A consumer toy brand needs a wheeled talking toy robot for children aged six and over, to sell with its existing 2.4 GHz handset. The child drives it round a hard indoor floor, makes it dance, plays its sounds, and talks and listens through it. It needs a friendly face that lights up and arms that stay in whatever attitude they are given. A child must be able to pick it up with one hand. It will be leaned on, pulled about and have its wheels twisted, and the brand carries the cost of returns.

A contract toy factory makes it. Its toolroom accepts no tool with more than two side movements. Assembly is by hand, with screwdrivers and small presses, and there is no ultrasonic welding.

| Need | Target or limit |
|---|---|
| Volume | 100,000 a year |
| Size, to fit the shelf box | 155 mm high, 135 mm wide, 110 mm deep at most |
| Mass with cells | 300 g at most |
| Supply | 4.5 V nominal, replaceable household cells |
| Driving speed | 0.25 to 0.4 m/s |
| Play on one set of cells | 1 hour at least |
| Commanded starts, stops and reversals | never falls over |
| Safety pull and push (EN 71-1) | 90 N on any part that can be gripped, 110 N on any exposed face |
| Wheel forced by hand | yields at 0.1 N m or less, and works afterwards |
| Cell compartment (EN IEC 62115) | opens only with a tool, its fastener stays with the toy, and a reversed cell does no harm |
| Price from the factory, without cells and handset | US$9 at most |

The designer's answer:

**What the brief asks of the structure**

Three load cases govern. A 110 N push down on the side of the head can land on one wheel alone. A 90 N pull can act on anything a hand can grip. A twisted wheel must give way before 0.1 N m. I plan on 230 g, but a count piece by piece comes nearer 264 g, so I use 264 g (2.6 N) for loads.

**Standing on two wheels**

| Choice | Taken | Rejected, and why |
|---|---|---|
| Running gear | two driven side wheels and a free tail roller | four wheels scrub in every turn; balancing needs sensors that the price won't carry |
| Motors | side by side across the body, pointing opposite ways | end to end, two 27.3 mm cans and two 12 mm gear stacks need 79 mm; the body is 65 mm wide |
| Cells | three AAA | three AA add 3 × 11.5 = 35 g, and 299 g leaves nothing of the 300 g |
| Arms | posed by hand, held by friction | two more motors and gear trains work against the price |
| Head | fixed | a turning neck would twist the leads |

The cells stand upright 22 mm behind the axle, as ballast. I expect the centre of mass about 10 mm behind the axle and 65 mm up. The tail then lifts at 9.81 × 10/65 = 1.5 m/s², so the controller ramps every change of speed at 1 m/s². Two fins beside the wheels end 17.5 mm ahead of the axle, about 3 mm over the floor, and catch a forward rock.

**Speed, torque and a twisted wheel**

A size 130 brushed motor gives 0.5 mN m at 9,000 rpm. Three spur meshes (8:32, 8:32 and 8:36) make 72:1, so the 48 mm wheel turns at 125 rpm: π × 0.048 × 125/60 = 0.31 m/s. Two meshes, 8:32 and 8:36, would make 18:1 and 1.26 m/s, far over the limit.

- **Needed:** 0.26 N to accelerate and about 0.13 N to roll, shared by two wheels at 24 mm, is 5 mN m each. Dragging the roller sideways in a turn adds 2 to 3.
- **Given:** 0.5 × 72 × 0.7 = 25 mN m, and 40 at the 0.4 A current limit. Spinning up the motor's own rotor takes a share of this, still to be measured.

Seen from the wheel, the rotor's inertia is multiplied by 72², so a sudden twist meets a nearly locked train. Each output gear therefore drives its axle through twelve face teeth under a 6.5 N spring. At a 5 mm mean radius, with 55 degree flanks and 11 degrees of friction, the flanks alone ride over at 6.5 × 5 × tan 66° = 73 mN m, rising to about 88 as the spring closes. But the gear must also slide out along its sleeve and the pinion's teeth. At its 9 mm pitch radius, 88 mN m presses on each with 9.8 N, so friction adds 2 × 0.19 × 9.8 = 3.7 N to the spring's 7.8 N: 11.5 × 5 × tan 66° = 129 mN m at least, over the limit. Before release, the clutch in the model that follows needs a weaker spring or flatter flanks, and a slip measured at the wheel, new and worn, between the motor's 40 mN m and 0.1 N m. That leaves less in hand over the motor.

The outer bearing reaches into the wheel, 3.6 mm from the tread's middle. At 110 N the 2 mm axle sees 110 × 3.6/0.785 = 500 MPa. It is hardened steel; its drawing must set a yield point above this, such as the 940 MPa of class 10.9.

**Seams that hold things**

The body parts at the shoulders' axis, so closing it traps both arm pegs. Each peg's flange squeezes a rubber ring from 1.5 to 1.25 mm, for an estimated 20 mN m. An arm of about 2 g, its weight no more than 9 mm off the axis, needs 0.2.

The head parts into a face frame and a rear shell. Its seam steps back at the ears to trap their flanges, and the shell grips a flange on the neck. A push on the visor passes through a ribbed eye plate to walls in the shell.

**Voice, light and radio**

The gearbox and cells fill the body, so the 60 × 35 mm board stands in the head. Its aerial stands 31 mm out behind it, a quarter wave at 2.4 GHz. The 27 mm speaker sits under the crown. The microphone is in the chest, over 80 mm away, so it hears less of the toy's own voice. One LED lights each eye through a guide that spreads the light into rings.

**Changing the cells**

The back cover has two stiff hooks on one side and one screw on the other. The screw is waisted to 1.4 mm in a 1.7 mm hole, so its 2 mm thread can't fall out. A rib beside each plus contact stands 0.5 mm over the plate and holds off the flat end of a reversed cell.

**Materials and processes**

At 100,000 a year, moulds and stamping tools are repaid quickly.

| Pieces | Material | Process | What it asks of the shape |
|---|---|---|---|
| Shells, frame, cover, crown, clamp, handle, ears, wheels, knob, badge, belly and eye plates, pupils | ABS | injection moulding | walls mostly 1.2 to 2 mm, draft, screw wells along the draw |
| Visor, eye guides | PC | injection moulding | gates out of sight |
| Arms | TPU | injection moulding | solid, parted along the shank |
| Treads | TPE | injection moulding | stripped off the core over their groove |
| Gears, clutch hubs and caps, gear cases, lids, tail roller | acetal | injection moulding | small gates clear of running faces |
| Half axles, roller pin | 23MnB4, C10C | cold heading | plain pins, knurled where they grip |
| Cell contacts | DC01 steel, nickel-plated | stamping | flat strip with a bent lip |
| Cell and clutch springs | spring steel | coiling | plain coils |
| Main board | FR4 | etched, soldered | two layers |

Bought parts are the motors, speaker, microphone with sleeve, LEDs, slide switch, plugs and sockets, aerial, friction rings, gear pins, screws, nut and cells.

**Leads**

Leads from the cells, motors and microphone rise through the neck, held off the seams by moulded forks. Those from the speaker and switch stay in the head. They end in plugs of 2, 3, 4 and 5 ways, so no two are alike.

**Order of assembly and service**

1. Close the gear cases over the motors; add pins, gears, axles and lids.
2. Stake the belly plate and glue the badge, with its microphone, to the front body. Lay in the gearbox and arms, lead the wires up and screw on the rear body, which already holds the cell contacts.
3. Build the face with its board, and the rear shell with handle, crown, speaker, switch and ears.
4. Set the face on the neck, push in the plugs from behind, and close the shell with four screws.
5. Press on the wheels, put in the cells and fit the cover.

Screws and press fits suit the hand line; staking needs a heated tip in a small press, and nothing is welded. Four screws open the head for repair.

**Check against the brief**

| Target | Verdict |
|---|---|
| Volume | met: moulds and stamping tools suit 100,000 a year |
| Size | met: about 140 high, 121 over the claws, 99 deep from the belly to the handle as it stands |
| Mass | met: 230 g planned, 264 g by the heavier count |
| Supply | met: 3 × 1.5 V |
| Speed | met at 4.5 V: 0.31 m/s, within 0.25 to 0.4; not shown on weak cells, where 0.25 m/s still takes 7,200 rpm: the motor's speed on half-used cells (3.75 V) must be worked out |
| Playing time | to be tested: about 0.6 Ah at 0.5 A is 1.2 h |
| Never falls over | to be tested: 1 m/s² against an estimated 1.5 |
| Pull and push | to be tested; the wheels rely on press fits over knurls |
| Forced wheel | missed with the present clutch: at least 0.13 N m by calculation, and it rises with friction and wear |
| Cell compartment | met: tool needed, captive screw, reversed cell held off |
| Handset link | to be tested |
| One-handed lift | not shown: the 7 mm handle leaves about 9.5 mm for fingers behind the head; try it with children of six, and move it out if they can't grip it (the depth limit leaves 11 mm) |
| Tools | met: two side movements at most, in the wheel's |
| Price | not costed; hand-posed arms, timed moves without encoders and plain moulded bearings serve it, but parts, moulding and labour must be priced against US$9 before release |

I accept two weak spots, as the brief asks only for a hard indoor floor. The low fins keep the toy off rugs. It also tips on to them on a downward slope of about 9 degrees (atan 10/65).

design.py (build123d, millimetres) builds the pieces and their assembly, and ends with product, the parts list, where each made piece names the folder of its shop programs. Part 1 of 3:

FILE: design.py
"""A radio-controlled talking toy robot on two wheels. The pieces are laid out with x forward, y to the robot's left and z up; POSE stands the whole on the floor."""

from functools import cache
from itertools import accumulate
from math import acos, atan2, copysign, cos, degrees, dist, hypot, pi, radians, sin, tan

from build123d import *


# Mouldings
WALL, RIB, GAP, RELIEF = 1.6, 1.2, 0.15, 0.4
DRAFT, BORE_DRAFT, LEAD_IN = 1, 0.6, 0.3
GRIP, KNURL_GRIP = 0.08, 0.02  # interference of a press fit, and over a knurl's blank
BOSS, PILOT, CLEAR, WELL, WELL_TUBE = 4.8, 1.8, 2.5, 4.7, 7.5  # for 2.3 mm thread-forming screws
SMALL_BOSS, SMALL_PILOT, SMALL_CLEAR = 4.4, 1.6, 2.2  # for 2 mm thread-forming screws
PEG_D, STAKE_D, STAKE_HEIGHT = 2.4, 3.8, 0.9  # pegs that are heat-staked
SIDES = (1, -1)  # left, right
SPLIT = -7  # x of the body's seam, the shoulders and the ears

# Head
SEAM, TONGUE_HALF, TONGUE_DRAFT = 9, 20, 2  # for their draft, the frame's tongues stand a little proud of the shell
HEAD_HALF, HEAD_TOP, HEAD_BOTTOM, HEAD_TIP, HEAD_TIP_Z = 49, 138, 65, -58.5, 94
SCREEN = [(0, -1), (0.45, -0.99), (0.7, -0.965), (0.85, -0.89), (0.935, -0.72), (0.98, -0.36), (1, 0), (0.96, 0.5), (0.885, 0.74), (0.7, 0.875), (0.4, 0.955), (0, 1)]  # half the head's outline, in parts of its size
FACE_X, FACE_Z, FACE_BOW, FACE_SWEEP, RIM_ROUND = 26.3, 97, 95, 220, 3
WINDOW = [(0, 73.3), (19, 73.7), (32.5, 74.9), (37.8, 78), (40, 86), (41.4, 101.5), (40, 116.5), (37.8, 124), (32.5, 127.9), (19, 130.6), (0, 131.8)]
VISOR_SUNK, RIM_DEPTH, VISOR_BACK, PLATE_BACK, VISOR_LAP = 0.5, 2.2, 3.6, 4.8, 1.6  # depths behind the face
BAND_HALF, BAND_DEPTH = 4.7, 0.6
CHEEK_HALF, CHEEK_DEPTH, CHEEK_FADE = 12.8, 0.8, 1.5
HEAD_SCREWS = [(s * y, z) for y, z in ((41.9, 125.6), (36.8, 72.8)) for s in SIDES]
HEAD_SCREW_X, SPIGOT, SPIGOT_LENGTH = 1.2, 3.6, 1.2
WELL_MOUTHS, MOUTH_D, MOUTH_X = [(s * 37.6, 71.4) for s in SIDES], 3.8, -10  # the lower wells end blunt, not in a feather edge
EAR_Z, EAR_D, EAR_FACE_D, EAR_BEVEL, EAR_TOE = 100, 31.6, 26, 3, 7
EAR_BASE, EAR_HEIGHT, EAR_FLANGE_D, EAR_FLANGE, EAR_RIBS, EAR_RIB, EAR_DIMPLES = 38.5, 12.4, 36.6, 1.5, 10, 1.5, 8.5
BULKHEAD, BULKHEAD_Z, BULKHEAD_GAP, EAR_LUGS, EAR_LUG_HEIGHT = 1.3, (75.8, 126.2), 26, 2.5, 8.1  # the wall that backs an ear and the face
HANDLE_D, HANDLE_BEND, HANDLE_GROOVES = 7, 7, (0.8, 0.5, 0.5, 0.2)
HANDLE_PATH = [(-41, 24.3, 108.3), (-53, 24.3, 108.3), (-65.5, 13.5, 113.6)]  # root, first corner, second corner
CROWN_TILT = 13
CROWN = Plane(Pos(-8, 0, 136.3) * Rot(0, -CROWN_TILT, 0))
CROWN_HEIGHT, CROWN_FOOT, CROWN_BEVEL = 2.3, -5, 22
CROWN_OUTLINE = [(19, 21.8), (3, 20), (-11.3, 15.6), (-22.6, 0)]
CROWN_OPENING = [(30, 18.6), (8, 18), (-1, 16.5), (-10, 12.3), (-17, 3)]
ROOF, ROOF_HALF, ROOF_FROM = 2, 30, 120  # the wall is thicker round the crown, where a hand leans
GRILLE_X, GRILLE_SIZE, GRILLE_HOLE, GRILLE_PITCH, GRILLE_COLUMNS = -2, (8.6, 13.4), 1.3, (3, 2.8), (1, 2, 3, 3, 3, 3, 3, 2, 1)
SPEAKER_X, SPEAKER_D, SPEAKER_TOP, SPEAKER_HEIGHT, SPEAKER_LUGS = 0.8, 27, -2.4, 5.5, (-5, 9)
CLAMP_Z, CLAMP_SCREWS, CLAMP_PADS = SPEAKER_TOP - SPEAKER_HEIGHT, [(10.5, s * 14.5) for s in SIDES], [(10.5, 21), (10.5, -21), (-19.5, 0)]
CLAMP_PRELOAD, CROWN_PLAY = 0.15, 0.1
SWITCH_Z, SWITCH_FLOOR, SWITCH_RECESS, SWITCH_TRAVEL = 84, -49.5, [(8.5, 78.7), (12, 89.3)], 3
VENT = [(12.3, 78.6), (21.8, 78.8), (16.6, 89.2)]
KNOB_D, KNOB_STEP, KNOB_TIP_D, KNOB_LENGTH = 5.6, 4.5, 4.2, 8
SWITCH_X, SWITCH_HOLES, SWITCH_PITCH, LEVER, SWITCH_BODY = -42.4, 9.5, 4, 2, (15, 7, 6.5)
EYES = {1: (25.8, 104.8, 11.6, 9.2, 7.6, 5.6), -1: (-25.3, 102, 17, 14, 11.2, 8.6)}  # y, z and the four radii of two rings
EYE_LID, EYE_BAR, EYE_EDGE, EYE_BRIDGE, PUPIL_HOLE = 10, 1.4, 40.7, 2.6, 2.4
EYE_BACK, EYE_BASE, EYE_FRONT, EYE_HUB, EYE_FACET, PUPIL = 13, 14, 15.5, (5.6, 8), 0.8, 1  # x of the back of a light guide's base, of its lugs and of the base's front; its hub's diameter and end
LED_D, LED_HEIGHT, LED_PITCH = 3, 5.16, 2.5
FACE_RIBS, FACE_RIB_BELLY, FACE_GUSSETS, FACE_FOOT = {78.5: -1, 124.2: 1}, 6.5, (-14, 0, 14), 8  # z and the way to the plate's edge
PLATE_SCREWS, PLATE_POST_X = [(s * 43.1, z) for z in (115, 86) for s in SIDES], 14.2
BOARD_X, BOARD_Z, BOARD_SIZE, BOARD_HOLES = 6.5, 100, (60, 35, 1.2), [(0, 13.5), (0, -13.5)]
BOARD_LEDS = [(-y, z - BOARD_Z) for y, z, *radii in EYES.values()]
SOCKETS = {"Cell": (8.2, -13.5, 3), "Head": (20, -13.5, 5), "Motor": (12, 13.5, 4), "Microphone": (-19, -13.5, 2)}  # place and ways: no two plugs are alike
SOCKET_ENDS, SOCKET_WIDTH, SOCKET_HEIGHT, SOCKET_PITCH, PLUG_TOP = 1.9, 4.5, 6, 2, 8  # JST PH
AERIAL_AT, AERIAL_D, AERIAL_LENGTH, AERIAL_FOOT = (-22.5, 15), 0.8, 33, -0.8  # it goes through the board, and stands a quarter wave at 2.4 GHz over it

# Body
BODY_ROWS = [(3.6, -4, -10, 3.5, 2), (4.1, 1.5, -17.5, 12, 2.1), (5.3, 7.3, -26.5, 21, 2.25), (7.8, 13.2, -35.5, 27.3, 2.35), (12.4, 18.6, -42, 30.2, 2.4), (20, 22.3, -45.3, 31.2, 2.4), (28, 23.2, -45.3, 31.4, 2.45),
             (36, 22.6, -43, 31.1, 2.5), (44, 20.7, -39.2, 30.1, 2.6), (50, 18.5, -35.8, 28.2, 2.65), (55, 16.3, -33.2, 25.9, 2.7), (60, 14.7, -31.6, 24.8, 2.8), (67, 14.3, -31.4, 24.9, 2.8)]  # z, front, back, half width, fullness
PAD_FACE, PAD_ROOT = (32.3, -6, 27.5, 18.5, 18), (18, -8, 28, 26.5, 21)  # y, centre x and z, radii
DECK_Z, NECK_HALF, NECK_REAR, NECK_GROOVE, NECK_FLANGE = 64.6, 16.6, -17, 68, 2.4
NECK_WALLS, NECK_FORK_Z = {1: SEAM - GAP - WALL, -1: NECK_REAR + WALL}, 67  # x inside the neck, in front and behind
NECK_LIPS = [(5, DECK_Z, 0.9), (-5, DECK_Z, 0.9), (0, 67.4, 1.5)]  # y, z and thickness
BODY_SCREWS = [(s * y, z) for y, z in ((15, 58.4), (10, 10.8)) for s in SIDES]
BODY_SCREW_X = SPLIT - 3.2
BODY_WALL, BODY_LINE_Z = 1.4, 22
FIN_Y, FIN_THICK, FIN_FOOT, FIN_TIP, FIN_TOP = 29.5, 2, 2.2, 17.5, (11.5, 24)
SHOULDER_Y, SHOULDER_Z, SHOULDER_D, SHOULDER_DEPTH = 26.3, 58.6, 10.4, 3.5
BADGE, BADGE_D, BADGE_STEM, BADGE_RING, BADGE_SLOT = (9.2, 52.2), 10.5, 9.2, (6.5, 7.7, 8.4), (2.8, 1.3)
DIMPLES = [(-16.3, 3), (-11, 4.3), (-4.3, 6)]  # y, diameter
MIC_X, MIC_D, MIC_HEIGHT, SLEEVE_D = 9.2, 6, 2.2, 7
BELLY_Z, BELLY_SIZE, BELLY_ROUND, BELLY_DISCS = 27.3, (43.5, 22.4), 4, (12.6, 27.2, 5.4)
BELLY_ARROW, BELLY_LINE = [(0, 34.6), (7.2, 24), (5, 20.6)], [(19.4, 22.4), (7.6, 22.4), (5.7, 19.55)]
BELLY_PEGS, PEG_X = 9, 19
DOOR_HALF, DOOR_PROUD, DOOR_FLOOR, COVER_FOOT, COVER_ROOT = 18, 0.5, -29, -29.1, -24
BORDER_Y, BORDER_PROUD, ARCH, ROLLER_NOTCH = 15.7, 0.6, (8, 15.2, 23.6), (-40.5, 19.5)  # the arch's centre z and radii; the notch's floor and top
DOOR_SCREW, TAB_D, TAB_MOUTH, TAB_SEAT, TAB_FOOT = (-22, 35.5), 7.2, -39.3, -37.3, -34
SCREW_THREAD, SCREW_WAIST, WEB_HOLE, WEB = 4, 1.4, 1.7, 1  # the cover's captive screw, and the web that keeps it
HOOKS, HOOK_WIDTH, HOOK_ARM, HOOK_TONGUE, HOOK_REACH = [(22, -36.9), (46.5, -28.7)], 9, 2.2, 1.6, 19.1  # z, and x of the ledge
COVER_PIVOT, COVER_SWING, COVER_SLIDE = (-33, DOOR_HALF, 0), 4, 1.5  # how the cover leaves its hooks
COVER_RIBS = [(DOOR_SCREW[1], -DOOR_HALF, 14.8), (49.5, -14.8, DOOR_HALF - 2)]  # z, and y from and to
NOZZLES = [(10.2, 56.1, 10, -45.5), (10.2, 45.5, 7.6, -47.2)]  # y, z, diameter, x of the mouth
CELL_D, CELL_LENGTH, CELL_PITCH = 10.3, 44.3, 11.8  # IEC R03 (AAA), 10.5 x 44.5 at most
BAY_FLOOR, BAY_TOP, BAY_BOTTOM, BAY_WALL = -17, 62.8, 14.9, 1.5
CELL_X, CELL_Z, BAY_HALF = BAY_FLOOR - 5.35, (BAY_TOP + BAY_BOTTOM) / 2, (BAY_TOP - BAY_BOTTOM) / 2
CELLS = [(CELL_PITCH, 1), (0, -1), (-CELL_PITCH, 1)]  # y, and 1 where the plus end points up
STRIP, CONTACT_PAD, TAB_WIDTH, TAB_SPREAD, LUG_LENGTH, LUG_HOLE, LUG_HOLE_X = 0.3, (7.8, 5.6), 3.4, 0.5, 4.8, 1.2, -3.1
CELL_CONTACT, BRIDGE_CONTACT = ([0], TAB_WIDTH, LUG_LENGTH), ([s * CELL_PITCH / 2 for s in SIDES], CELL_PITCH + TAB_WIDTH, BAY_WALL + 1)  # pads, width and length of the tab
SPRING_D, SPRING_WIRE, SPRING_COILS, SPRING_FREE, SPRING_FITTED = 3.4, 0.35, 3.5, 5.2, 2 * (BAY_HALF - STRIP) - CELL_LENGTH
KEY_OFFSET, KEY_PROUD = 3.7, 0.5  # a rib beside each plus contact holds a reversed cell off it
LIP_WIDTH, LIP_FLAT, LIP_LENGTH, RAMP, RIM_RAMPS = 1.6, 0.5, 1.6, 20, {1: -29, -1: -27.6}  # a contact's lip, the key rib and the bay's rim lead a cell in at this angle
FORK_TOOTH, FORK_SLOT, FORK_DEPTH = 1.1, 1, 2.8  # forks that grip the leads
FRONT_FORKS, REAR_FORKS, BAY_FORKS = (-9, 6, 11), (CELL_PITCH, -7), [(-17.3, 28), (-17.3, 47)]  # y in the neck, and y and z on the bay
NUT_SEAT, NUT_FLATS, NUT_HEIGHT, NUT_LIP = DOOR_FLOOR + 1, 4, 2.2, 1  # ISO 10511 M2

# Arms
UPPER_ARM_D, FOREARM_D, FOREARM_TAPER, ARM_STEP, ARM_BEND, ARM_KNEE = 6.3, 7.3, 1.7, 9, 16.5, -2
CLAW_X, CLAW_D, CLAW_BORE, CLAW_MOUTH, CLAW_LENGTH = 29, 12.2, 8, 6, 14.5
CLAW_Z = (CLAW_X - ARM_KNEE) * tan(radians(ARM_BEND))
ARM_NECK, ARM_FLANGE_D, RING_CORD, RING_SQUEEZED = 5, 8.4, 1.5, 1.25
THRUST_Y, THRUST_RIB, THRUST_FOOT = SHOULDER_Y - SHOULDER_DEPTH - RING_SQUEEZED - WALL, 1.5, 54
ARM_POSE = {1: 0, -1: 45}

# Wheels
WHEEL_R, HUB_Y, RIM_R, TREAD_WIDTH, TREAD_RIBS, TREAD_STRETCH = 24, 33.6, 21.3, 10.4, 36, 0.45
WHEEL_WALL, HUB_SUNK, BEAD_HEIGHT, BEAD_WIDTH = 1.35, 3.4, 0.6, 2.4  # the bearing reaches into the wheel, and a bead keeps the tread on
DOME_R, DOME_TOP, DOME_EDGE, DOME_RING, BUMP_AT, BUMP_D, BUMP_RING = 54, 16.3, 22.6, 16.4, 13.6, 7, 5.2
WHEEL_POSE = {1: 100, -1: -80}
LEAN = 3  # the robot rocks back on its axle until the tail roller meets the floor
ROLLER_X, ROLLER_D, ROLLER_WIDTH, ROLLER_PIN, ROLLER_PIN_LENGTH, CHEEK, CHEEK_R = -42.5, 12, 4.4, 2, 8, 1.8, 4.4
ROLLER_Z = WHEEL_R + (ROLLER_D / 2 - WHEEL_R - ROLLER_X * sin(radians(LEAN))) / cos(radians(LEAN))

# Gearbox, one side, about the axle, with z outward
MODULE, PRESSURE_ANGLE, SHIFT, BACKLASH, LONG_TIP, ROOT_ROUND = 0.5, 20, 0.3, 0.1, 0.1, 0.12
PINION_TEETH, COMPOUND_TEETH, OUTPUT_TEETH = 8, 32, 36
RATIO = (COMPOUND_TEETH / PINION_TEETH) ** 2 * OUTPUT_TEETH / PINION_TEETH
MOTOR_AT, FIRST_BEARING = (-7.7, 12), 48
MOTOR_D, MOTOR_FLATS, MOTOR_LENGTH, MOTOR_NOSE, MOTOR_SHAFT, MOTOR_REACH, MOTOR_DOWELS = 20, 15, 25, 6.15, 2, 9.4, 6  # size 130 can motor (FA-130)
MOTOR_BOSS_D, MOTOR_BOSS, MOTOR_TAIL = 10, 2.3, 3.6  # its rear boss, and its shaft behind the can
MOTOR_LUGS = [(x, 12, -23) for x in (-1.8, 1.8)]
CASE_IN, CASE_OUT, CASE_HALF = 13.55, 14.9, 15.2
CASE_OUTLINE = [(15.2, -8.3), (6, -11.2), (-6, -11.2), (-15.2, -8.3), (-15.2, 17.5), (-11.3, 23.5), (-7, 30), (11, 30.2), (15.2, 21)]
LID_SCREWS, LID_DOWELS, DOWEL_D, CASE_PEG = [(8.6, 27.4), (-12.4, -5.3)], [(12.6, -4.5), (-12.4, 17.5)], 2, (2.1, 23.9)
GEAR_WIDTH, PINION_WIDTH, OUTPUT_WIDTH, GEAR_LEVELS, GEAR_PIN, GEAR_PLAY = 2, 4.2, 3, (15.8, 18.4, 21), 1.5, 0.12
CLUTCH_D, CLUTCH_DISC, CLUTCH_WEB, CLUTCH_SLEEVE, CLUTCH_CAP = 12, 0.9, 1.5, 4.2, (6, 2)
DOGS, DOG_LENGTH, DOG_WIDTH, DOG_HEIGHT, DOG_FLANK = 12, 2, 1.4, 0.6, 55
CLUTCH_SPRING_D, CLUTCH_WIRE, CLUTCH_COILS, CLUTCH_FREE, CLUTCH_FITTED = 5.8, 0.55, 3, 7.7, 4.6
CLUTCH_SEAT = GEAR_LEVELS[2] + CLUTCH_DISC + CLUTCH_WEB
CAP_FOOT = CLUTCH_SEAT + CLUTCH_FITTED
LID_WALL, LID_LOW, LID_MIDDLE, LID_HIGH, LID_EAR, JOURNAL_D, JOURNAL_END = 1, 20.9, 22.3, 24.9, 1.4, 8, HUB_Y + HUB_SUNK - 0.3
AXLE_D, AXLE_BORE, AXLE_FROM, AXLE_LENGTH, AXLE_CHAMFER = 2, 2.2, 13.8, 30.5, 0.3
PIN_FEET, PIN_LENGTHS, PIN_SEAT = (14.4, 15.4), (10, 12), 1.53


def polar(r, angle, about=(0, 0)):
    return about[0] + r * cos(radians(angle)), about[1] + r * sin(radians(angle))


def bearing(a, b):
    return degrees(atan2(b[1] - a[1], b[0] - a[0]))


def centres(teeth):
    return MODULE * (PINION_TEETH + teeth) / 2


FIRST_AT = polar(centres(COMPOUND_TEETH), FIRST_BEARING, MOTOR_AT)
SECOND_AT = polar(centres(OUTPUT_TEETH), bearing((0, 0), FIRST_AT) - degrees(acos((centres(OUTPUT_TEETH) ** 2 + hypot(*FIRST_AT) ** 2 - centres(COMPOUND_TEETH) ** 2) / (2 * centres(OUTPUT_TEETH) * hypot(*FIRST_AT)))))


# Sculpted bodies and outlines

def across(x):
    """The plane across the robot at x; a sketch on it is drawn in y and z."""
    return Plane.YZ.offset(x)


def whole(half):
    """A closed outline from its left half."""
    return half + [(-u, v) for u, v in half[::-1] if u]


def chords(points):
    return [0, *accumulate(dist(a, b) for a, b in zip(points, points[1:] + points[:1]))]


def loop(points, knots):
    """A smooth closed curve that starts on the robot's middle plane."""
    tangent = (points[1] - points[-1]) / (2 * knots[1])
    return Wire([Edge.make_spline(points + points[:1], [tangent, tangent], parameters=knots, scale=False)])


def skin(rings, wall, axis, knots):
    """A smooth solid through rings of points, each point moved inward by wall."""
    last, count, wires = len(rings) - 1, len(rings[0]), []
    for i, ring in enumerate(rings):
        moved = []
        for j, p in enumerate(ring):
            along = sum(((rings[k + 1][j] - rings[k][j]).normalized() for k in (i - 1, i) if 0 <= k < last), Vector())
            around = (ring[(j + 1) % count] - p).normalized() + (p - ring[j - 1]).normalized()
            moved.append(p - around.cross(along).normalized() * wall)
        if i in (0, last):
            level = sum(p.dot(axis) for p in moved) / count
            moved = [p + axis * (level - p.dot(axis)) for p in moved]
        wires.append(loop(moved, knots))
    return Solid.make_loft(wires)


def head_ring(x, half, top, bottom, rounding):
    """A section of the head: the screen's outline, rounded off toward an ellipse except over the neck."""
    mid, ring = bottom + 0.51 * (top - bottom), []
    for u, v in whole(SCREEN):
        k = 1 - rounding * (1 - 1 / hypot(u, v)) * (1 if v > 0 else min(abs(u) / 0.85, 1))
        ring.append(Vector(x, u * k * half, mid + v * k * (top - mid if v > 0 else mid - bottom)))
    return ring


@cache
def helmet(wall=0):
    """The back of the head, from its blunt tip (t = 1) to just past the seam (t = 0)."""
    rings = []
    for t in (0.998, 0.985, 0.955, 0.9, 0.82, 0.72, 0.6, 0.46, 0.31, 0.15, 0, -0.1):
        width, crown, chin = ((1 - 0.025 * t) * (1 - abs(t) ** power) ** root for power, root in ((2.6, 0.46), (2.2, 0.6), (7, 0.62)))
        rings.append(head_ring(SEAM + (HEAD_TIP - SEAM) * t, HEAD_HALF * width, HEAD_TIP_Z + (HEAD_TOP - HEAD_TIP_Z) * crown, HEAD_TIP_Z - (HEAD_TIP_Z - HEAD_BOTTOM) * chin, 0.8 * t))
    return skin(rings, wall, Vector(1, 0, 0), chords(whole(SCREEN)))


def face_x(y, z):
    return FACE_X - y ** 2 / (2 * FACE_SWEEP) - (z - FACE_Z) ** 2 / (2 * FACE_BOW)


@cache
def brow(wall=0):
    """The front of the head: its sides narrow toward the face, turn round the rim and close over the bulge."""
    start, depth, step, rings = SPLIT - 3, 28, 1.8, []
    for along in (k * step for k in range(32)):
        past = along - depth + RIM_ROUND
        turn = min(max(past / RIM_ROUND, 0), pi / 2)
        run = min(along, depth - RIM_ROUND) + RIM_ROUND * sin(turn)
        inset = RIM_ROUND * (1 - cos(turn)) + max(past - RIM_ROUND * pi / 2, 0)
        draft = (start + run - SEAM) * tan(radians(DRAFT))
        ring = head_ring(0, HEAD_HALF - 0.014 * run - 0.0007 * run ** 2 - inset, HEAD_TOP - draft - 0.85 * inset, HEAD_BOTTOM + draft + 0.85 * inset, 0)
        rings.append([p + Vector(start + (face_x(p.Y, p.Z) - start) * run / depth, 0, 0) for p in ring])
    return skin(rings, wall, Vector(1, 0, 0), chords(whole(SCREEN)))


@cache
def behind_face(depth=0):
    """All that lies more than depth behind the bulging face."""
    reach, arch = 60, ((-1, 1), (0, -1), (1, 1))  # a parabola's three control points
    net = [[(FACE_X - depth - reach ** 2 / 2 * (sag_y / FACE_SWEEP + sag_z / FACE_BOW), u * reach, FACE_Z + v * reach) for v, sag_z in arch] for u, sag_y in arch]
    with BuildPart() as bulge:
        extrude(Face.make_bezier_surface(net), 50, (-1, 0, 0))
    return bulge.part


@cache
def pear(wall=0):
    """The body, from its underside up past the neck."""
    rings, turns = [], [k * pi / 8 + pi / 2 for k in range(16)]
    for z, front, back, half, fullness in BODY_ROWS:
        full = [(copysign(abs(cos(a)) ** (2 / fullness), cos(a)), copysign(abs(sin(a)) ** (2 / fullness), sin(a))) for a in turns]
        rings.append([Vector(SPLIT + u * (front - SPLIT if u > 0 else SPLIT - back), v * half, z) for u, v in full[4:] + full[:4]])
    return skin(rings, wall, Vector(0, 0, 1), list(range(17)))


@cache
def seam_block():
    """All that lies in front of the head's stepped seam."""
    step = (SEAM - SPLIT) * tan(radians(TONGUE_DRAFT))
    with BuildPart() as block:
        with BuildSketch(Plane.XZ):
            Polygon((SEAM, 20), (80, 20), (80, 180), (SEAM, 180), (SEAM, EAR_Z + TONGUE_HALF + step), (SPLIT, EAR_Z + TONGUE_HALF), (SPLIT, EAR_Z - TONGUE_HALF), (SEAM, EAR_Z - TONGUE_HALF - step), align=None)
        extrude(amount=90, both=True)
    return block.part


def window(grow=0):
    """The visor's outline, grown all round, as a solid that runs through the face."""
    points = whole(WINDOW)
    normals = [Vector(0, b[1] - a[1], a[0] - b[0]).normalized() for a, b in zip(points[-1:] + points, points[1:] + points[:1])]
    return Solid.make_loft([loop([Vector(x, *p) + n * grow for p, n in zip(points, normals)], chords(points)) for x in (5, 30)], ruled=True)


def cone(d, start, end, draft=BORE_DRAFT):
    """A round post or core pin, d across at start, that narrows toward end."""
    way = Vector(end) - Vector(start)
    plane = Plane(start, z_dir=way)
    return Solid.make_cone(d / 2, d / 2 - way.length * tan(radians(draft)), way.length, plane) if draft else Solid.make_cylinder(d / 2, way.length, plane)


def cones(d, spots, x0, x1, draft=BORE_DRAFT):
    """Posts or core pins along x, at spots (y, z)."""
    return [cone(d, (x0, *spot), (x1, *spot), draft) for spot in spots]


def lead_in(d, at, way):
    """The chamfer at the mouth of a bore that runs from at along z, up (1) or down (-1)."""
    return cone(d + 2 * LEAD_IN, at, Vector(at) + Vector(0, 0, way * (LEAD_IN + 0.1)), 45)


def rivets(spots, root, seat, staked):
    """Pegs that run back from root; their ends are melted into heads behind seat."""
    if staked:
        return cones(PEG_D, spots, root, seat) + cones(STAKE_D, spots, seat, seat - STAKE_HEIGHT, 0)
    return cones(PEG_D, spots, root, seat - STAKE_HEIGHT * (STAKE_D / PEG_D) ** 2)


def wedge(outline, x0, x1, draft=DRAFT):
    """A sketch in y and z that stands at x0 and narrows toward x1."""
    return [Solid.extrude_taper(across(x0) * face, (x1 - x0, 0, 0), draft) if draft else Solid.extrude(across(x0) * face, (x1 - x0, 0, 0)) for face in outline.faces()]


def oblong(y, z, width, height, radius=0):
    with BuildSketch() as sketch:
        with Locations((y, z)):
            RectangleRounded(width, height, radius) if radius else Rectangle(width, height)
    return sketch.sketch


def polygon(points, radius=0):
    with BuildSketch() as sketch:
        Polygon(*points, align=None)
        if radius:
            fillet(sketch.vertices(), radius)
    return sketch.sketch


def sunk(solids, floor):
    """What the solids have outside a skin: the cutter of a shallow relief."""
    with BuildPart() as cutter:
        add(solids)
        add(floor, mode=Mode.SUBTRACT)
    return cutter.part


# Head

def ear_holes():
    return [cone(EAR_D + 2 * GAP, (SPLIT, s * (EAR_BASE + EAR_FLANGE), EAR_Z), (SPLIT, s * 55, EAR_Z), 0) for s in SIDES]


def crown_opening(play=0):
    with BuildPart() as opening:
        with BuildSketch(CROWN.offset(-10)):
            add(polygon(CROWN_OPENING + [(x, -y) for x, y in CROWN_OPENING[::-1]], 7))
            if play:
                offset(amount=-play)
        extrude(amount=14)
    return opening.part


def neck_opening():
    return wedge(oblong(0, NECK_GROOVE, 2 * (NECK_HALF + GAP), 12), NECK_REAR - GAP, SEAM + 1, -BORE_DRAFT)


def head_pockets():
    """Screw wells, handle sockets and the switch recess, all drawn to the back."""
    root_x, root_y, root_z = HANDLE_PATH[0]
    return [*cones(WELL, HEAD_SCREWS, HEAD_SCREW_X, -36, -BORE_DRAFT), *cones(MOUTH_D, WELL_MOUTHS, MOUTH_X, -30, -BORE_DRAFT),
            *cones(HANDLE_D + 2 * GAP, [(s * root_y, root_z) for s in SIDES], root_x, -55, -BORE_DRAFT), *wedge(polygon(whole(SWITCH_RECESS), 1), SWITCH_FLOOR, -62, -2)]


def bulkheads():
    """A horseshoe wall behind each ear's flange, from one screw tube to the other; the eye plate's ribs bear on its front edge"""
    (foot, top), face = BULKHEAD_Z, EAR_BASE - (SEAM - SPLIT) * tan(radians(BORE_DRAFT))
    with BuildPart() as walls:
        for s in SIDES:
            add(wedge(oblong(s * (face - BULKHEAD / 2), (foot + top) / 2, BULKHEAD, top - foot), SEAM, -45, -BORE_DRAFT))
            for z, height in ((top - 1.8, 3.4), (foot + 1.6, 5.8)):  # its roots on the tubes
                add(wedge(oblong(s * (face + 0.4), z, 2, height), SEAM, -45, -BORE_DRAFT))
            add(wedge(oblong(s * face, EAR_Z, 8, BULKHEAD_GAP), SEAM + 1, SPLIT - EAR_D / 2 + 1, DRAFT), mode=Mode.SUBTRACT)
        add(helmet(1), mode=Mode.INTERSECT)
    return walls.part


def make_head_shell():
    root_x, root_y, root_z = HANDLE_PATH[0]
    roots, switch_posts = [(s * root_y, root_z) for s in SIDES], [(s * SWITCH_HOLES, SWITCH_Z) for s in SIDES]
    with BuildPart() as room:
        add(helmet(WALL))
        add(sunk(wedge(oblong(0, HEAD_TOP, 2 * ROOF_HALF, 2 * (HEAD_TOP - ROOF_FROM)), SEAM + 8, -50, -BORE_DRAFT), helmet(ROOF)), mode=Mode.SUBTRACT)
        add(cones(WELL_TUBE, HEAD_SCREWS, SEAM + 8, -45, -BORE_DRAFT), mode=Mode.SUBTRACT)
        add(cones(HANDLE_D + 2 * WALL, roots, root_x + WALL, -55, -DRAFT), mode=Mode.SUBTRACT)
        with BuildSketch(across(SWITCH_FLOOR + WALL)):
            add(polygon(whole(SWITCH_RECESS), 1))
            offset(amount=WALL)
        extrude(amount=-14, taper=-2, mode=Mode.SUBTRACT)
        add(cones(SMALL_BOSS - 0.4, switch_posts, SWITCH_X, SWITCH_FLOOR, -BORE_DRAFT), mode=Mode.SUBTRACT)
        for s in SIDES:
            # Ribs that hold the ear's flange on its bulkhead and key it, and the rail under the neck flange
            ribs = [rib for dz in (-EAR_RIBS, EAR_RIBS) for rib in wedge(oblong(s * (EAR_BASE + 5), EAR_Z + dz, 10, EAR_RIB), SPLIT, -42, -BORE_DRAFT)]
            key = wedge(oblong(s * (EAR_BASE + 5), EAR_Z, 10, EAR_RIB), SPLIT - EAR_D / 2 - 1, -42, -BORE_DRAFT)
            with BuildPart(mode=Mode.SUBTRACT):
                add(ribs)
                add(wedge(oblong(s * EAR_BASE, EAR_Z, 2 * EAR_FLANGE + 0.1, 30), SPLIT - EAR_D / 2, SEAM, -BORE_DRAFT), mode=Mode.SUBTRACT)
                add(key)
            add(wedge(oblong(s * (NECK_HALF + 1), NECK_GROOVE - 3.3, 5, 6), SEAM + 1, -44, -BORE_DRAFT), mode=Mode.SUBTRACT)
            with BuildPart(mode=Mode.SUBTRACT):  # a rib whose nose lies on the neck flange
                add(wedge(oblong(s * (NECK_HALF + 1.3), NECK_GROOVE + 2, RIB, 6), NECK_REAR + 4, -52, -BORE_DRAFT))
                add(wedge(oblong(s * NECK_HALF, NECK_GROOVE - 0.2, 10, 4), NECK_REAR + 5, NECK_REAR - 2 * GAP, BORE_DRAFT), mode=Mode.SUBTRACT)
    with BuildPart() as shell:
        add(helmet())
        with BuildPart(mode=Mode.SUBTRACT):  # the sunk cheeks behind the ears
            for s in SIDES:
                add(wedge(oblong(s * 43, EAR_Z, 26, 2 * CHEEK_HALF), SPLIT - 3, -45, -2))
            add(Pos(-CHEEK_FADE, 0, 0) * helmet(CHEEK_DEPTH), mode=Mode.SUBTRACT)
        add(sunk([vent for s in SIDES for vent in wedge(polygon([(s * y, z) for y, z in VENT], 0.5), -44, -62, -2)], helmet(BAND_DEPTH)), mode=Mode.SUBTRACT)
        add(room.part, mode=Mode.SUBTRACT)
        add(seam_block(), mode=Mode.SUBTRACT)
        add(bulkheads())
        add(head_pockets(), mode=Mode.SUBTRACT)
        add([*ear_holes(), crown_opening(), *neck_opening()], mode=Mode.SUBTRACT)
        add(cones(CLEAR, HEAD_SCREWS, HEAD_SCREW_X - 1, SEAM, 0) + cones(CLEAR, roots, root_x - 1, root_x + 3, 0), mode=Mode.SUBTRACT)
        add(cones(SPIGOT + 0.2, HEAD_SCREWS, SEAM + 1, SEAM - SPIGOT_LENGTH - 0.2, 3) + cones(SMALL_PILOT, switch_posts, SWITCH_X, SWITCH_FLOOR + 0.9), mode=Mode.SUBTRACT)
        with BuildSketch(across(SWITCH_FLOOR - 1)):  # the knob's slot; its ends take a hard push just past the switch's own stops
            with Locations((0, SWITCH_Z)):
                SlotCenterToCenter(SWITCH_TRAVEL, KNOB_D + 2 * GAP)
        extrude(amount=WALL + 1.1, mode=Mode.SUBTRACT)
    return shell.part


def frame_posts(grow=0):
    """The screw posts in the frame's rim; grown, they notch the visor."""
    ties = [tie for y, z in PLATE_SCREWS for tie in wedge(oblong(y + copysign(3, y), z, 6, 2.4 + 2 * grow), PLATE_POST_X, 24, -BORE_DRAFT)]
    return cones(BOSS + 2 * grow, HEAD_SCREWS, SEAM - 1, 24, -BORE_DRAFT) + cones(SMALL_BOSS + 2 * grow, PLATE_SCREWS, PLATE_POST_X, 24, -BORE_DRAFT) + ties


def make_head_frame():
    with BuildPart() as room:
        add(brow(WALL))
        add(behind_face(RIM_DEPTH), mode=Mode.INTERSECT)
        add(frame_posts(), mode=Mode.SUBTRACT)
    with BuildPart() as frame:
        add(brow())
        with BuildPart(mode=Mode.SUBTRACT):  # the sunk band from the window round to each ear
            for s in SIDES:
                add(wedge(oblong(s * 46, EAR_Z, 14, 2 * BAND_HALF - 0.6), 0, 30, -DRAFT))
            add(brow(BAND_DEPTH), mode=Mode.SUBTRACT)
        add(room.part, mode=Mode.SUBTRACT)
        add(seam_block(), mode=Mode.INTERSECT)
        add([window(), *ear_holes()], mode=Mode.SUBTRACT)
        add(cones(SPIGOT, HEAD_SCREWS, SEAM, SEAM - SPIGOT_LENGTH, 3))
        add(cones(PILOT, HEAD_SCREWS, SEAM - SPIGOT_LENGTH, HEAD_SCREW_X + 13) + cones(SMALL_PILOT, PLATE_SCREWS, PLATE_POST_X, PLATE_POST_X + 5.1), mode=Mode.SUBTRACT)
    return frame.part


def make_visor():
    with BuildPart() as flange:
        add(window(VISOR_LAP))
        add(behind_face(RIM_DEPTH), mode=Mode.INTERSECT)
        add(frame_posts(0.3), mode=Mode.SUBTRACT)
    with BuildPart() as hollow:
        add(window(-GAP - WALL))
        add(behind_face(VISOR_SUNK + 1.5), mode=Mode.INTERSECT)
    with BuildPart() as visor:
        add(window(-GAP))
        add(behind_face(VISOR_SUNK), mode=Mode.INTERSECT)
        add(flange.part)
        add([hollow.part, behind_face(VISOR_BACK)], mode=Mode.SUBTRACT)
    return visor.part


def eye_outline(side, grow=0):
    """The left eye has a flat lower lid; the right one runs out at the window's edge."""
    y, z, radius = EYES[side][:3]
    with BuildSketch() as outline:
        with Locations((y, z)):
            Circle(radius + grow)
            with Locations((0, -EYE_LID - grow) if side > 0 else (-EYE_EDGE - y - grow, 0)):
                Rectangle(40, 40, align=(Align.CENTER, Align.MAX) if side > 0 else (Align.MAX, Align.CENTER), mode=Mode.SUBTRACT)
    return outline.sketch


def eye_land(side):
    """What lies inside an eye's outer ring; the right ring is broken toward the nose."""
    y, z, _, radius = EYES[side][:4]
    with BuildSketch() as land:
        with Locations((y, z)):
            Circle(radius)
            if side > 0:
                with Locations((0, EYE_BAR - EYE_LID)):
                    Rectangle(40, 40, align=(Align.CENTER, Align.MAX), mode=Mode.SUBTRACT)
            else:
                Rectangle(20, EYE_BRIDGE, align=(Align.MIN, Align.CENTER))
    return land.sketch


def eye_windows(grow=0.05):
    """The plate's openings: one for the left eye, and one for each ring of the right."""
    y, z, *radii = EYES[-1]
    with BuildPart() as windows:
        add(wedge(eye_outline(-1, grow), 25, EYE_FRONT, -DRAFT))
        with BuildSketch() as hoop:
            add(eye_land(-1))
            offset(amount=-grow, kind=Kind.INTERSECTION)
        add(wedge(hoop.sketch, 25, EYE_FRONT, DRAFT), mode=Mode.SUBTRACT)
        add(wedge(eye_outline(1, grow), 25, EYE_FRONT, -DRAFT) + cones(2 * (radii[2] + grow), [(y, z)], 25, EYE_FRONT, -DRAFT))
    return windows.part


def eye_pegs(side):
    y, z, radius = EYES[side][:3]
    return [(y, z + radius + 3), (y, z - EYE_LID - 3)] if side > 0 else [polar(radius + 3, angle, (y, z)) for angle in (50, -50)]


def plate_cups():
    return cones(SMALL_BOSS + 0.4, PLATE_SCREWS, PLATE_POST_X, 24, -DRAFT)


def face_ribs():
    """Two deep ribs that carry a push on the visor to the bulkheads, with gussets out to the plate's edge, and one down each side between the lugs"""
    half = EAR_BASE - 0.1
    with BuildPart() as ribs:
        for z, way in FACE_RIBS.items():
            with BuildPart():
                add(wedge(oblong(0, z, 2 * half, 1), FACE_RIB_BELLY, 26, -BORE_DRAFT))
                add([end for s in SIDES for end in wedge(oblong(s * (half - 6), z, 12, WALL), FACE_RIB_BELLY, 26, -BORE_DRAFT)])  # thicker where it is shallow
                with BuildSketch():
                    Polygon(*[(x, y) for y, x in whole([(0, 26), (half + 1, 26), (half + 1, SEAM), (half - 4, SEAM), (12, FACE_RIB_BELLY)])][::-1], align=None)
                extrude(amount=HEAD_TOP, dir=(0, 0, 1), mode=Mode.INTERSECT)
            with BuildPart():
                add([gusset for y in FACE_GUSSETS for gusset in wedge(oblong(y, z + way * 3, 1, 5.6), SEAM, 26, -BORE_DRAFT)])
                split(bisect_by=Plane((SEAM + 1, 0, z), z_dir=(1, 0, -way)))
            for s in SIDES:  # at each end, a foot that lies along the bulkhead's edge and is tied to the lug
                add(wedge(oblong(s * (half - 0.7), z - way * FACE_FOOT / 2, RIB, FACE_FOOT), SEAM, 26, -BORE_DRAFT))
                add(wedge(oblong(s * (half + 0.7), z - way * (FACE_FOOT - 1), 3.2, 2 * RIB), SEAM + 1.5, 26, -BORE_DRAFT))
        (_, top), (_, foot) = PLATE_SCREWS[::2]
        for s in SIDES:
            add(wedge(oblong(s * (EYE_EDGE + 1.2), (top + foot) / 2, 1.4, top - foot - BOSS), PLATE_POST_X - 2.5, 26, -BORE_DRAFT))
    return ribs.part


def make_eye_plate(staked=True):
    posts = [(-x, BOARD_Z + y) for x, y in BOARD_HOLES]
    with BuildPart() as plate:
        add(window(VISOR_LAP))
        add(behind_face(PLATE_BACK), mode=Mode.SUBTRACT)
        with BuildPart():  # lugs that reach back over the frame's posts
            add(cones(7.2, PLATE_SCREWS, PLATE_POST_X - 1.5, 24, -DRAFT))
            add(wedge(oblong(0, EAR_Z, 2 * (PLATE_SCREWS[0][0] + 1.8), 60), PLATE_POST_X - 2, 25, -BORE_DRAFT), mode=Mode.INTERSECT)
        add([face_ribs(), *cones(BOSS, posts, BOARD_X, 26, -BORE_DRAFT)])
        for side in SIDES:
            add(cones(3.8, eye_pegs(side), EYE_FRONT, 26, -BORE_DRAFT) + rivets(eye_pegs(side), EYE_FRONT + 0.5, EYE_BASE, staked))
        add(behind_face(VISOR_BACK), mode=Mode.INTERSECT)
        add([eye_windows(), *plate_cups(), *cones(BOSS + 0.6, HEAD_SCREWS, SEAM, 24, -BORE_DRAFT)], mode=Mode.SUBTRACT)
        add(cones(SMALL_CLEAR, PLATE_SCREWS, 10, 20, 0) + cones(PILOT, posts, BOARD_X, BOARD_X + 9), mode=Mode.SUBTRACT)
    return plate.part


def eye(side):
    """A light guide of clear orange PC, with frosted ring faces. Its LED shines from a blind pocket on to a 45 degree cone, which turns the beam outward into the base;
    a 45 degree facet under the inner ring and the 45 degree rim under the outer one turn it forward. The cone's flat tip passes the pupil's dot."""
    y, z, *radii = EYES[side]
    (hub_d, hub_end), thick, facet = EYE_HUB, EYE_FRONT - EYE_BACK, (radii[2] + radii[3] - EYE_FACET) / 2
    with BuildPart() as guide:
        add(wedge(eye_outline(side), EYE_FRONT, 24))
        add(wedge(eye_land(side), EYE_FRONT, 24, -DRAFT), mode=Mode.SUBTRACT)
        add(cones(2 * radii[2], [(y, z)], EYE_FRONT, 24, DRAFT))
        add(cones(2 * radii[3], [(y, z)], EYE_FRONT, 24, -DRAFT), mode=Mode.SUBTRACT)
        add(behind_face(VISOR_BACK), mode=Mode.INTERSECT)
        add(wedge(eye_outline(side), EYE_FRONT, EYE_FRONT - 0.5, 0) + wedge(eye_outline(side), EYE_FRONT - 0.5, EYE_BACK, 45))
        with BuildSketch(across(EYE_BASE)):
            for peg in eye_pegs(side):
                SlotCenterPoint(polar(1, bearing(peg, (y, z)), peg), peg, 5.6)
            with Locations(eye_pegs(side)):
                Circle(PEG_D / 2 + 0.1, mode=Mode.SUBTRACT)
        extrude(amount=EYE_FRONT - EYE_BASE)
        add(cones(hub_d, [(y, z)], EYE_BACK, hub_end, DRAFT))
        add(cones(LED_D + 0.5, [(y, z)], hub_end, BOARD_X + LED_HEIGHT + 0.25) + cones(0.8 + 2 * thick, [(y, z)], EYE_FRONT, EYE_BACK, 45), mode=Mode.SUBTRACT)
        with BuildSketch(Plane((EYE_BACK, y, z))):
            Polygon((0, facet), (EYE_FACET, facet + EYE_FACET), (0, facet + EYE_FACET + 0.3), align=None)
        revolve(axis=Axis((0, y, z), (1, 0, 0)), mode=Mode.SUBTRACT)
    return guide.part


def pupil(side):
    """The dark disc inside an eye's inner ring."""
    with BuildPart() as disc:
        with BuildSketch():
            Circle(EYES[side][5] - 0.05)
            Circle(PUPIL_HOLE / 2, mode=Mode.SUBTRACT)
        extrude(amount=PUPIL)
    return disc.part


def make_left_eye():
    return eye(1)


def make_right_eye():
    return eye(-1)


def make_left_pupil():
    return pupil(1)


def make_right_pupil():
    return pupil(-1)


def make_ear():
    face = Plane((0, 0, EAR_HEIGHT), (cos(radians(EAR_TOE)), 0, sin(radians(EAR_TOE))), (-sin(radians(EAR_TOE)), 0, cos(radians(EAR_TOE))))
    spread = (EAR_D - EAR_FACE_D) / 2 / EAR_BEVEL
    with BuildPart() as hollow:
        add(cone(EAR_D - 2 * WALL, (0, 0, -0.3), (0, 0, 20), DRAFT))
        add(Solid.make_cone(EAR_FACE_D / 2 - 0.7 + 20 * spread, EAR_FACE_D / 2 - 0.7, 20, face.offset(-20 - WALL)), mode=Mode.INTERSECT)
        add(cone(8.6, (0, 0, EAR_HEIGHT - 3), (0, 0, 20), -3), mode=Mode.SUBTRACT)
    with BuildPart() as ear:
        add(cone(EAR_D + 0.1, (0, 0, 0), (0, 0, 20)))
        add(Solid.make_cone(EAR_FACE_D / 2 + 20 * spread, EAR_FACE_D / 2, 20, face.offset(-20)), mode=Mode.INTERSECT)
        fillet(ear.faces().filter_by(GeomType.PLANE).sort_by(Axis.Z)[-1].edges(), 1)
        with BuildSketch(Plane.XY.offset(EAR_FLANGE)):  # the flange, notched for the key rib
            Circle(EAR_FLANGE_D / 2)
            with Locations((-EAR_D / 2 - 0.8, 0)):
                Rectangle(4, EAR_RIB + 0.3, align=(Align.MAX, Align.CENTER), mode=Mode.SUBTRACT)
        extrude(amount=-EAR_FLANGE - 0.3)
        split(bisect_by=Plane.XY.rotated((0, BORE_DRAFT, 0)))  # its back lies on the bulkhead's draft
        with BuildSketch(Plane.XY.offset(EAR_FLANGE)):  # two lugs that bear inside the frame's wall
            with Locations([(EAR_FLANGE_D / 2 - 0.4, s * EAR_LUGS) for s in SIDES]):
                Rectangle(3.4, RIB, align=(Align.MAX, Align.CENTER))
        extrude(amount=EAR_LUG_HEIGHT - EAR_FLANGE, taper=BORE_DRAFT)
        add(hollow.part, mode=Mode.SUBTRACT)
        add(cone(5.6, (0, 0, EAR_HEIGHT - 1.6), (0, 0, 20), -8), mode=Mode.SUBTRACT)
        with BuildSketch(Plane.XZ):  # the ball in the middle
            with Locations((0, EAR_HEIGHT - 1.9)):
                Circle(2.1)
                Rectangle(3, 3, align=Align.MIN, mode=Mode.INTERSECT)
        revolve(axis=Axis.Z)
        for x in (-EAR_DIMPLES, EAR_DIMPLES):
            add(cone(3.3, face.from_local_coords((x, 0, -0.5)), face.from_local_coords((x, 0, 1)), -15), mode=Mode.SUBTRACT)
    return ear.part


def handle_corners():
    return [Vector(p) for p in HANDLE_PATH] + [Vector(x, -y, z) for x, y, z in HANDLE_PATH[::-1]]


def handle_pilots():
    x, y, z = HANDLE_PATH[0]
    return cones(PILOT, [(s * y, z) for s in SIDES], x, x - 8)


def make_handle():
    corners = handle_corners()
    runs = list(zip(corners, corners[1:]))
    with BuildPart() as handle:
        with BuildLine() as path:
            FilletPolyline(*corners, radius=HANDLE_BEND)
        with BuildSketch(Plane(corners[0], z_dir=(1, 0, 0))):
            Circle(HANDLE_D / 2)
        sweep(path=path.wire())
        bends = path.wire().order_edges().filter_by(GeomType.CIRCLE)  # a ring groove in each
        add([Solid.make_torus(HANDLE_D / 2 + 0.1, 0.4, Plane(bend @ along, z_dir=bend % along)) for bend, along in zip(bends, HANDLE_GROOVES)], mode=Mode.SUBTRACT)
        for a, b in runs[1:4]:  # cored from below
            way, middle = (b - a).normalized(), (a + b) / 2
            with BuildPart(mode=Mode.SUBTRACT):
                with BuildSketch(Plane(middle + Vector(0, 0, 6), (way.X, way.Y, 0), (0, 0, -1))):
                    SlotOverall(hypot((b - a).X, (b - a).Y) - 3, 2.2)
                extrude(amount=14, taper=-2)
                split(bisect_by=Plane(middle + Vector(0, 0, 1.2), z_dir=Vector(0, 0, 1) - way * way.Z), keep=Keep.BOTTOM)
        add(handle_pilots(), mode=Mode.SUBTRACT)
    return handle.part

@cache
def crown_block():
    """The crown's five-sided outline with its bevel."""
    def outline(inset):
        front, bow, corner, tip = CROWN_OUTLINE
        points = [(front[0] - inset, front[1] - inset), (bow[0], bow[1] - inset), (corner[0] + inset / 2, corner[1] - inset)]
        with BuildSketch(CROWN.offset(CROWN_FOOT + inset / tan(radians(CROWN_BEVEL)))) as sketch:
            with BuildLine():
                for s in SIDES:
                    arc = ThreePointArc(*[(x, s * y) for x, y in points])
                    Line(arc @ 1, (tip[0] + 1.2 * inset, 0))
                Line(points[0], (points[0][0], -points[0][1]))
            make_face()
        return sketch.sketch.face()

    with BuildPart() as block:
        loft([outline(0), outline(3.5)])
    return block.part


def make_crown():
    with BuildPart() as pilots:  # ribs that centre the crown in the shell's opening and butt against the frame
        with BuildSketch(CROWN.offset(SPEAKER_TOP - 2)):
            with Locations((SPEAKER_X, 0)):
                with PolarLocations(17, 2, 135, 180):
                    Rectangle(6, 1)
            with Locations([(x, copysign(18, y)) for x, y in CLAMP_SCREWS]):
                Rectangle(1, 4)
            with Locations([(SPEAKER_X + 15, s * 6) for s in SIDES]):
                Rectangle(6, 1)
        extrude(amount=6, taper=-BORE_DRAFT)
        add(crown_opening(CROWN_PLAY), mode=Mode.INTERSECT)
        split(bisect_by=across(SEAM - CROWN_PLAY), keep=Keep.BOTTOM)
    with BuildPart() as seat:  # the speaker's seat and the clamp's posts
        with BuildSketch(CROWN.offset(SPEAKER_TOP - 2)):
            with Locations((SPEAKER_X, 0)):
                Circle(SPEAKER_D / 2 + GAP + 1.1)
        extrude(amount=8, taper=-BORE_DRAFT)
        add([cone(BOSS, CROWN.from_local_coords((*p, CLAMP_Z)), CROWN.from_local_coords((*p, 3)), -BORE_DRAFT) for p in CLAMP_SCREWS])
        add(pilots.part)
        for d, top in ((SPEAKER_D + 2 * GAP, SPEAKER_TOP), (SPEAKER_D - 2, 5)):
            add(cone(d, CROWN.from_local_coords((SPEAKER_X, 0, SPEAKER_TOP - 2)), CROWN.from_local_coords((SPEAKER_X, 0, top))), mode=Mode.SUBTRACT)
    with BuildPart() as under:
        add(helmet())
        add(seat.part, mode=Mode.SUBTRACT)
    with BuildPart() as crown:
        add(crown_block())
        add(helmet(-CROWN_HEIGHT), mode=Mode.INTERSECT)
        with BuildPart():
            add(seat.part)
            split(bisect_by=CROWN.offset(-0.5), keep=Keep.BOTTOM)
        add(under.part, mode=Mode.SUBTRACT)
        with BuildPart(mode=Mode.SUBTRACT):  # the oval line round the grille
            with BuildSketch(CROWN):
                with Locations((GRILLE_X, 0)):
                    Ellipse(*GRILLE_SIZE)
                    Ellipse(GRILLE_SIZE[0] - 0.8, GRILLE_SIZE[1] - 0.8, mode=Mode.SUBTRACT)
            extrude(amount=5)
            add(helmet(RELIEF - CROWN_HEIGHT), mode=Mode.SUBTRACT)
        with BuildSketch(CROWN.offset(-2)):
            for column, count in enumerate(GRILLE_COLUMNS, -4):  # holes in chevrons
                with Locations([(GRILLE_X + (abs(column) / 2 - 2 + k) * GRILLE_PITCH[0], column * GRILLE_PITCH[1]) for k in range(count)]):
                    Circle(GRILLE_HOLE / 2)
            with Locations((11, 0)):
                Circle(2)
        extrude(amount=7, mode=Mode.SUBTRACT)
        add([cone(PILOT, CROWN.from_local_coords((*p, CLAMP_Z)), CROWN.from_local_coords((*p, CLAMP_Z + 7))) for p in CLAMP_SCREWS], mode=Mode.SUBTRACT)
    return crown.part


def make_speaker_clamp():
    """Holds the speaker in its seat. Its three arms are sprung against the shell's roof, and draw the crown down"""
    with BuildPart() as clamp:
        add([cone(3.4, CROWN.from_local_coords((*p, CLAMP_Z - 1)), CROWN.from_local_coords((*p, 2)), DRAFT) for p in CLAMP_PADS])
        add(Pos(CROWN.z_dir * CLAMP_PRELOAD) * helmet(ROOF), mode=Mode.INTERSECT)
        with BuildSketch(CROWN.offset(CLAMP_Z)) as plan:
            with Locations((CLAMP_PADS[0][0], 0)):
                SlotCenterToCenter(2 * CLAMP_PADS[0][1], 6, rotation=90)
            with Locations(((CLAMP_PADS[0][0] + CLAMP_PADS[2][0]) / 2, 0)):
                SlotCenterToCenter(CLAMP_PADS[0][0] - CLAMP_PADS[2][0], 6)
            with Locations((SPEAKER_X, 0)):
                Circle(5.5)
            with Locations(CLAMP_SCREWS):
                Circle(CLEAR / 2, mode=Mode.SUBTRACT)
        extrude(amount=-WALL)
    return clamp.part


def make_switch_knob():
    """z runs backward from the plate's outer face."""
    socket = SWITCH_X - SWITCH_FLOOR - WALL - 2 * GAP
    with BuildPart() as knob:
        with BuildSketch():
            RectangleRounded(11.4, 7.6, 1)
        extrude(amount=-RIB)
        add([cone(KNOB_D, (0, 0, 0), (0, 0, KNOB_STEP)), cone(KNOB_TIP_D, (0, 0, KNOB_STEP), (0, 0, KNOB_LENGTH))])
        fillet(knob.edges().sort_by(Axis.Z)[-1], 0.8)
        add(cone(KNOB_D, (0, 0, -RIB), (0, 0, -socket), DRAFT))
        with BuildSketch(Plane.XY.offset(-socket)):
            Rectangle(LEVER - GRIP / 2, LEVER - GRIP / 2)
        extrude(amount=3, mode=Mode.SUBTRACT)
        with BuildSketch(Plane.XY.offset(3 - socket)):
            Rectangle(LEVER - GRIP / 2, LEVER - GRIP / 2)
        extrude(amount=KNOB_STEP + socket - 4, taper=BORE_DRAFT, mode=Mode.SUBTRACT)
    return knob.part


def make_main_board():
    """Radio, voice controller, sound memory, amplifier and two H-bridges"""
    with BuildPart() as board:
        with BuildSketch():
            Rectangle(*BOARD_SIZE[:2])
            with Locations(BOARD_HOLES):
                Circle(2.7 / 2, mode=Mode.SUBTRACT)
            with Locations(AERIAL_AT):
                Circle(1.15 / 2, mode=Mode.SUBTRACT)
            with Locations([(x, y + s * LED_PITCH / 2) for x, y in BOARD_LEDS for s in SIDES]):
                Circle(0.9 / 2, mode=Mode.SUBTRACT)
        extrude(amount=BOARD_SIZE[2])
    return board.part


# Body

def wheel_pad(side, way, wall=0):
    """The round flat behind a wheel, tilted by the draft of the shell that lies that way from the seam."""
    with BuildPart() as pad:
        for (y, x, z, rx, rz), inward in ((PAD_ROOT, 0), (PAD_FACE, wall)):
            shrink = wall * (0.6 if inward else 1.15)
            with BuildSketch(Plane((x, side * (y - inward), z), (1, 0, 0), (0, side, 0))):
                Ellipse(rx - shrink, rz - shrink, rotation=180 * (way > 0))
        loft()
    return pad.part.rotate(Axis((SPLIT, side * PAD_FACE[0], 0), (0, 0, 1)), -side * way * 0.7)


def shoulder_bores():
    return [cone(ARM_NECK + 0.2, (SPLIT, s * (SHOULDER_Y - SHOULDER_DEPTH - 1), SHOULDER_Z), (SPLIT, s * (SHOULDER_Y + 2), SHOULDER_Z), 0) for s in SIDES]


def neck_way(way):
    """The opening for the leads in the neck, on one side of the seam."""
    return wedge(oblong(0, NECK_GROOVE, 2 * (NECK_HALF - WALL), 14), SPLIT - way, NECK_WALLS[way], BORE_DRAFT)


def half_space(way):
    return Solid.make_box(100, 200, 200, Plane((SPLIT - 100 * (way < 0), -100, -50)))


def body_outside(way):
    """Half the body as a solid, with its wheel pads, shoulders and neck; way is 1 in front of the seam and -1 behind it."""
    end = SEAM - GAP if way > 0 else NECK_REAR
    with BuildPart() as body:
        add(pear())
        add(wedge(oblong(0, DECK_Z / 2 - 5, 90, DECK_Z + 10), SPLIT, SPLIT + 50 * way, BORE_DRAFT), mode=Mode.INTERSECT)
        for s in SIDES:
            add(wheel_pad(s, way))
            add(cone(SHOULDER_D, (SPLIT, s * SHOULDER_Y, SHOULDER_Z), (SPLIT, s * 21, SHOULDER_Z), -8))
        add(wedge(oblong(0, NECK_GROOVE - 2, 2 * NECK_HALF, 6), SPLIT, end, BORE_DRAFT))  # the neck
        add(wedge(oblong(0, NECK_GROOVE + 0.85, 2 * (NECK_HALF + NECK_FLANGE), 1.9), SPLIT, end, BORE_DRAFT))  # its flange
        add(half_space(way), mode=Mode.INTERSECT)
    return body.part


def body_room(way):
    with BuildPart() as room:
        add(pear(BODY_WALL))
        add(wedge(oblong(0, DECK_Z / 2 - 5, 90, DECK_Z + 10 - 2 * WALL), SPLIT - way, SPLIT + 50 * way, BORE_DRAFT), mode=Mode.INTERSECT)
        for s in SIDES:
            add(wheel_pad(s, way, WALL))
    return room.part


def shoulder_pads(way):
    """Inside each shoulder, a flat face for the friction ring, and a rib that takes the arm's thrust and leans on the screw post"""
    end, tie = (15, 1) if way > 0 else (DOOR_FLOOR, 4)
    pads = [pad for s in SIDES for pad in wedge(oblong(s * (SHOULDER_Y - SHOULDER_DEPTH + 3), SHOULDER_Z + 1, 6, 12), SPLIT - way, SPLIT + 22 * way, -BORE_DRAFT)]
    ribs = [rib for s in SIDES for rib in wedge(oblong(s * (THRUST_Y - THRUST_RIB / 2 - 0.04), THRUST_FOOT + 6, THRUST_RIB, 12), SPLIT - way, end, -BORE_DRAFT)]
    return pads + ribs + [web for y, z in BODY_SCREWS[:2] for web in wedge(oblong(y + copysign(3, y), z, 2.4, tie), SPLIT - way, end, -BORE_DRAFT)]


def fork(y, z, root, way):
    """Two teeth that stand on a wall at x = root, and grip upright leads between them"""
    return [tooth for s in SIDES for tooth in wedge(oblong(y + s * (FORK_SLOT + FORK_TOOTH) / 2, z, FORK_TOOTH, 3), root - way * 0.3, root + way * FORK_DEPTH)]


def axle_notches():
    with BuildPart() as notches:
        for s in SIDES:
            with BuildSketch(Plane.XZ.offset(-s * PAD_FACE[0])):
                with Locations((0, WHEEL_R)):
                    Circle(JOURNAL_D / 2 + 0.1)
                    Rectangle(2 - SPLIT, JOURNAL_D + 0.2, align=(Align.MAX, Align.CENTER))
            extrude(amount=3, both=True)
    return notches.part


def make_front_body():
    pegs = [(s * BELLY_PEGS, BELLY_Z) for s in SIDES]
    with BuildPart() as room:
        add(body_room(1))
        add(shoulder_pads(1), mode=Mode.SUBTRACT)
        add(cones(BOSS, BODY_SCREWS, SPLIT - 2, 25, -BORE_DRAFT), mode=Mode.SUBTRACT)  # screw posts
        for y, z in BODY_SCREWS:  # each tied to the deck or the floor
            add(wedge(oblong(y + copysign(1.2, y) * (z > WHEEL_R), z + copysign(4.5, z - WHEEL_R), 1, 8), SPLIT - 2, 25, -BORE_DRAFT), mode=Mode.SUBTRACT)
        add(cones(BADGE_STEM + 2, [BADGE], 12.4, 25, -DRAFT) + cones(5.6, pegs, PEG_X, 25, -DRAFT), mode=Mode.SUBTRACT)
        for s in SIDES:  # ribs that bear on the gearbox
            add(wedge(oblong(s * (CASE_IN + CASE_OUT) / 2, WHEEL_R + 4, RIB, 24), CASE_HALF, 25, -BORE_DRAFT), mode=Mode.SUBTRACT)
    with BuildPart() as shell:
        add(body_outside(1))
        for y, z, thickness in NECK_LIPS:  # lips that take the head's frame between them
            add(wedge(oblong(y, z, 6, thickness), SEAM - 1, SEAM + 2.5, 2))
        for s in SIDES:
            with BuildPart():  # a fin that catches the robot when it rocks forward
                add(wedge(oblong(s * FIN_Y, (FIN_FOOT + FIN_TOP[1]) / 2, FIN_THICK + 0.5, FIN_TOP[1] - FIN_FOOT), SPLIT, FIN_TIP + 1, BORE_DRAFT))
                with BuildSketch(Plane.XZ) as side_view:
                    Polygon((SPLIT - 1, FIN_FOOT - 0.5), (FIN_TIP + 0.4, FIN_FOOT), FIN_TOP, (SPLIT - 1, FIN_TOP[1] + 1), align=None)
                    fillet(side_view.vertices().sort_by(Axis.X)[-1], 1.2)
                extrude(amount=40, both=True, mode=Mode.INTERSECT)
        with BuildSketch() as relief:
            with Locations(BADGE):
                Circle(BADGE_RING[2])
                Circle(BADGE_RING[1], mode=Mode.SUBTRACT)
                Circle(BADGE_RING[0])
            for y, d in DIMPLES:
                with Locations((y, BADGE[1])):
                    Circle(d / 2)
        add(sunk(wedge(relief.sketch, 5, 25, 0), pear(RELIEF)), mode=Mode.SUBTRACT)
        add(room.part, mode=Mode.SUBTRACT)
        add([*neck_way(1), *shoulder_bores(), axle_notches()], mode=Mode.SUBTRACT)
        add([tooth for y in FRONT_FORKS for tooth in fork(y, NECK_FORK_Z, NECK_WALLS[1], -1)])
        add(cones(BADGE_STEM + 0.06, [BADGE], 25, 10) + cones(PEG_D + 0.2, pegs, PEG_X - 1, 26, 0), mode=Mode.SUBTRACT)
        add(cones(SPIGOT, BODY_SCREWS, SPLIT, SPLIT - SPIGOT_LENGTH, 3))
        add(cones(PILOT, BODY_SCREWS, SPLIT - SPIGOT_LENGTH, BODY_SCREW_X + 10), mode=Mode.SUBTRACT)
    return shell.part


def bay(grow=0):
    """The cell bay, the step under it and the pocket for the cover's tab, all drawn to the back; grown, they give the walls."""
    y, z = DOOR_SCREW
    half = TAB_D / 2 + 0.6 + grow
    pocket = polygon([(y + 8, z - half), (y + 8, z + half), (y - 3.3 - 0.7 * grow, z + half), (y - 4.9 - grow, z), (y - 3.3 - 0.7 * grow, z - half)])
    return [*wedge(oblong(0, CELL_Z, 2 * (DOOR_HALF - 0.2 + grow), BAY_TOP - BAY_BOTTOM + 2 * grow), BAY_FLOOR + grow, -50, -BORE_DRAFT),
            *wedge(oblong(0, BAY_BOTTOM - 6, 2 * (DOOR_HALF - 0.1 + grow), 18), DOOR_FLOOR + grow, -50, -BORE_DRAFT),
            *wedge(pocket, DOOR_FLOOR + grow, -45, -DRAFT)]


def hook_windows():
    """Openings in the bay's left wall for the cover's hooks"""
    return [solid for z, ledge in HOOKS for solid in wedge(oblong(DOOR_HALF + 0.6, z, 2.4, HOOK_WIDTH + 1), ledge, BAY_FLOOR + 3, -BORE_DRAFT)]
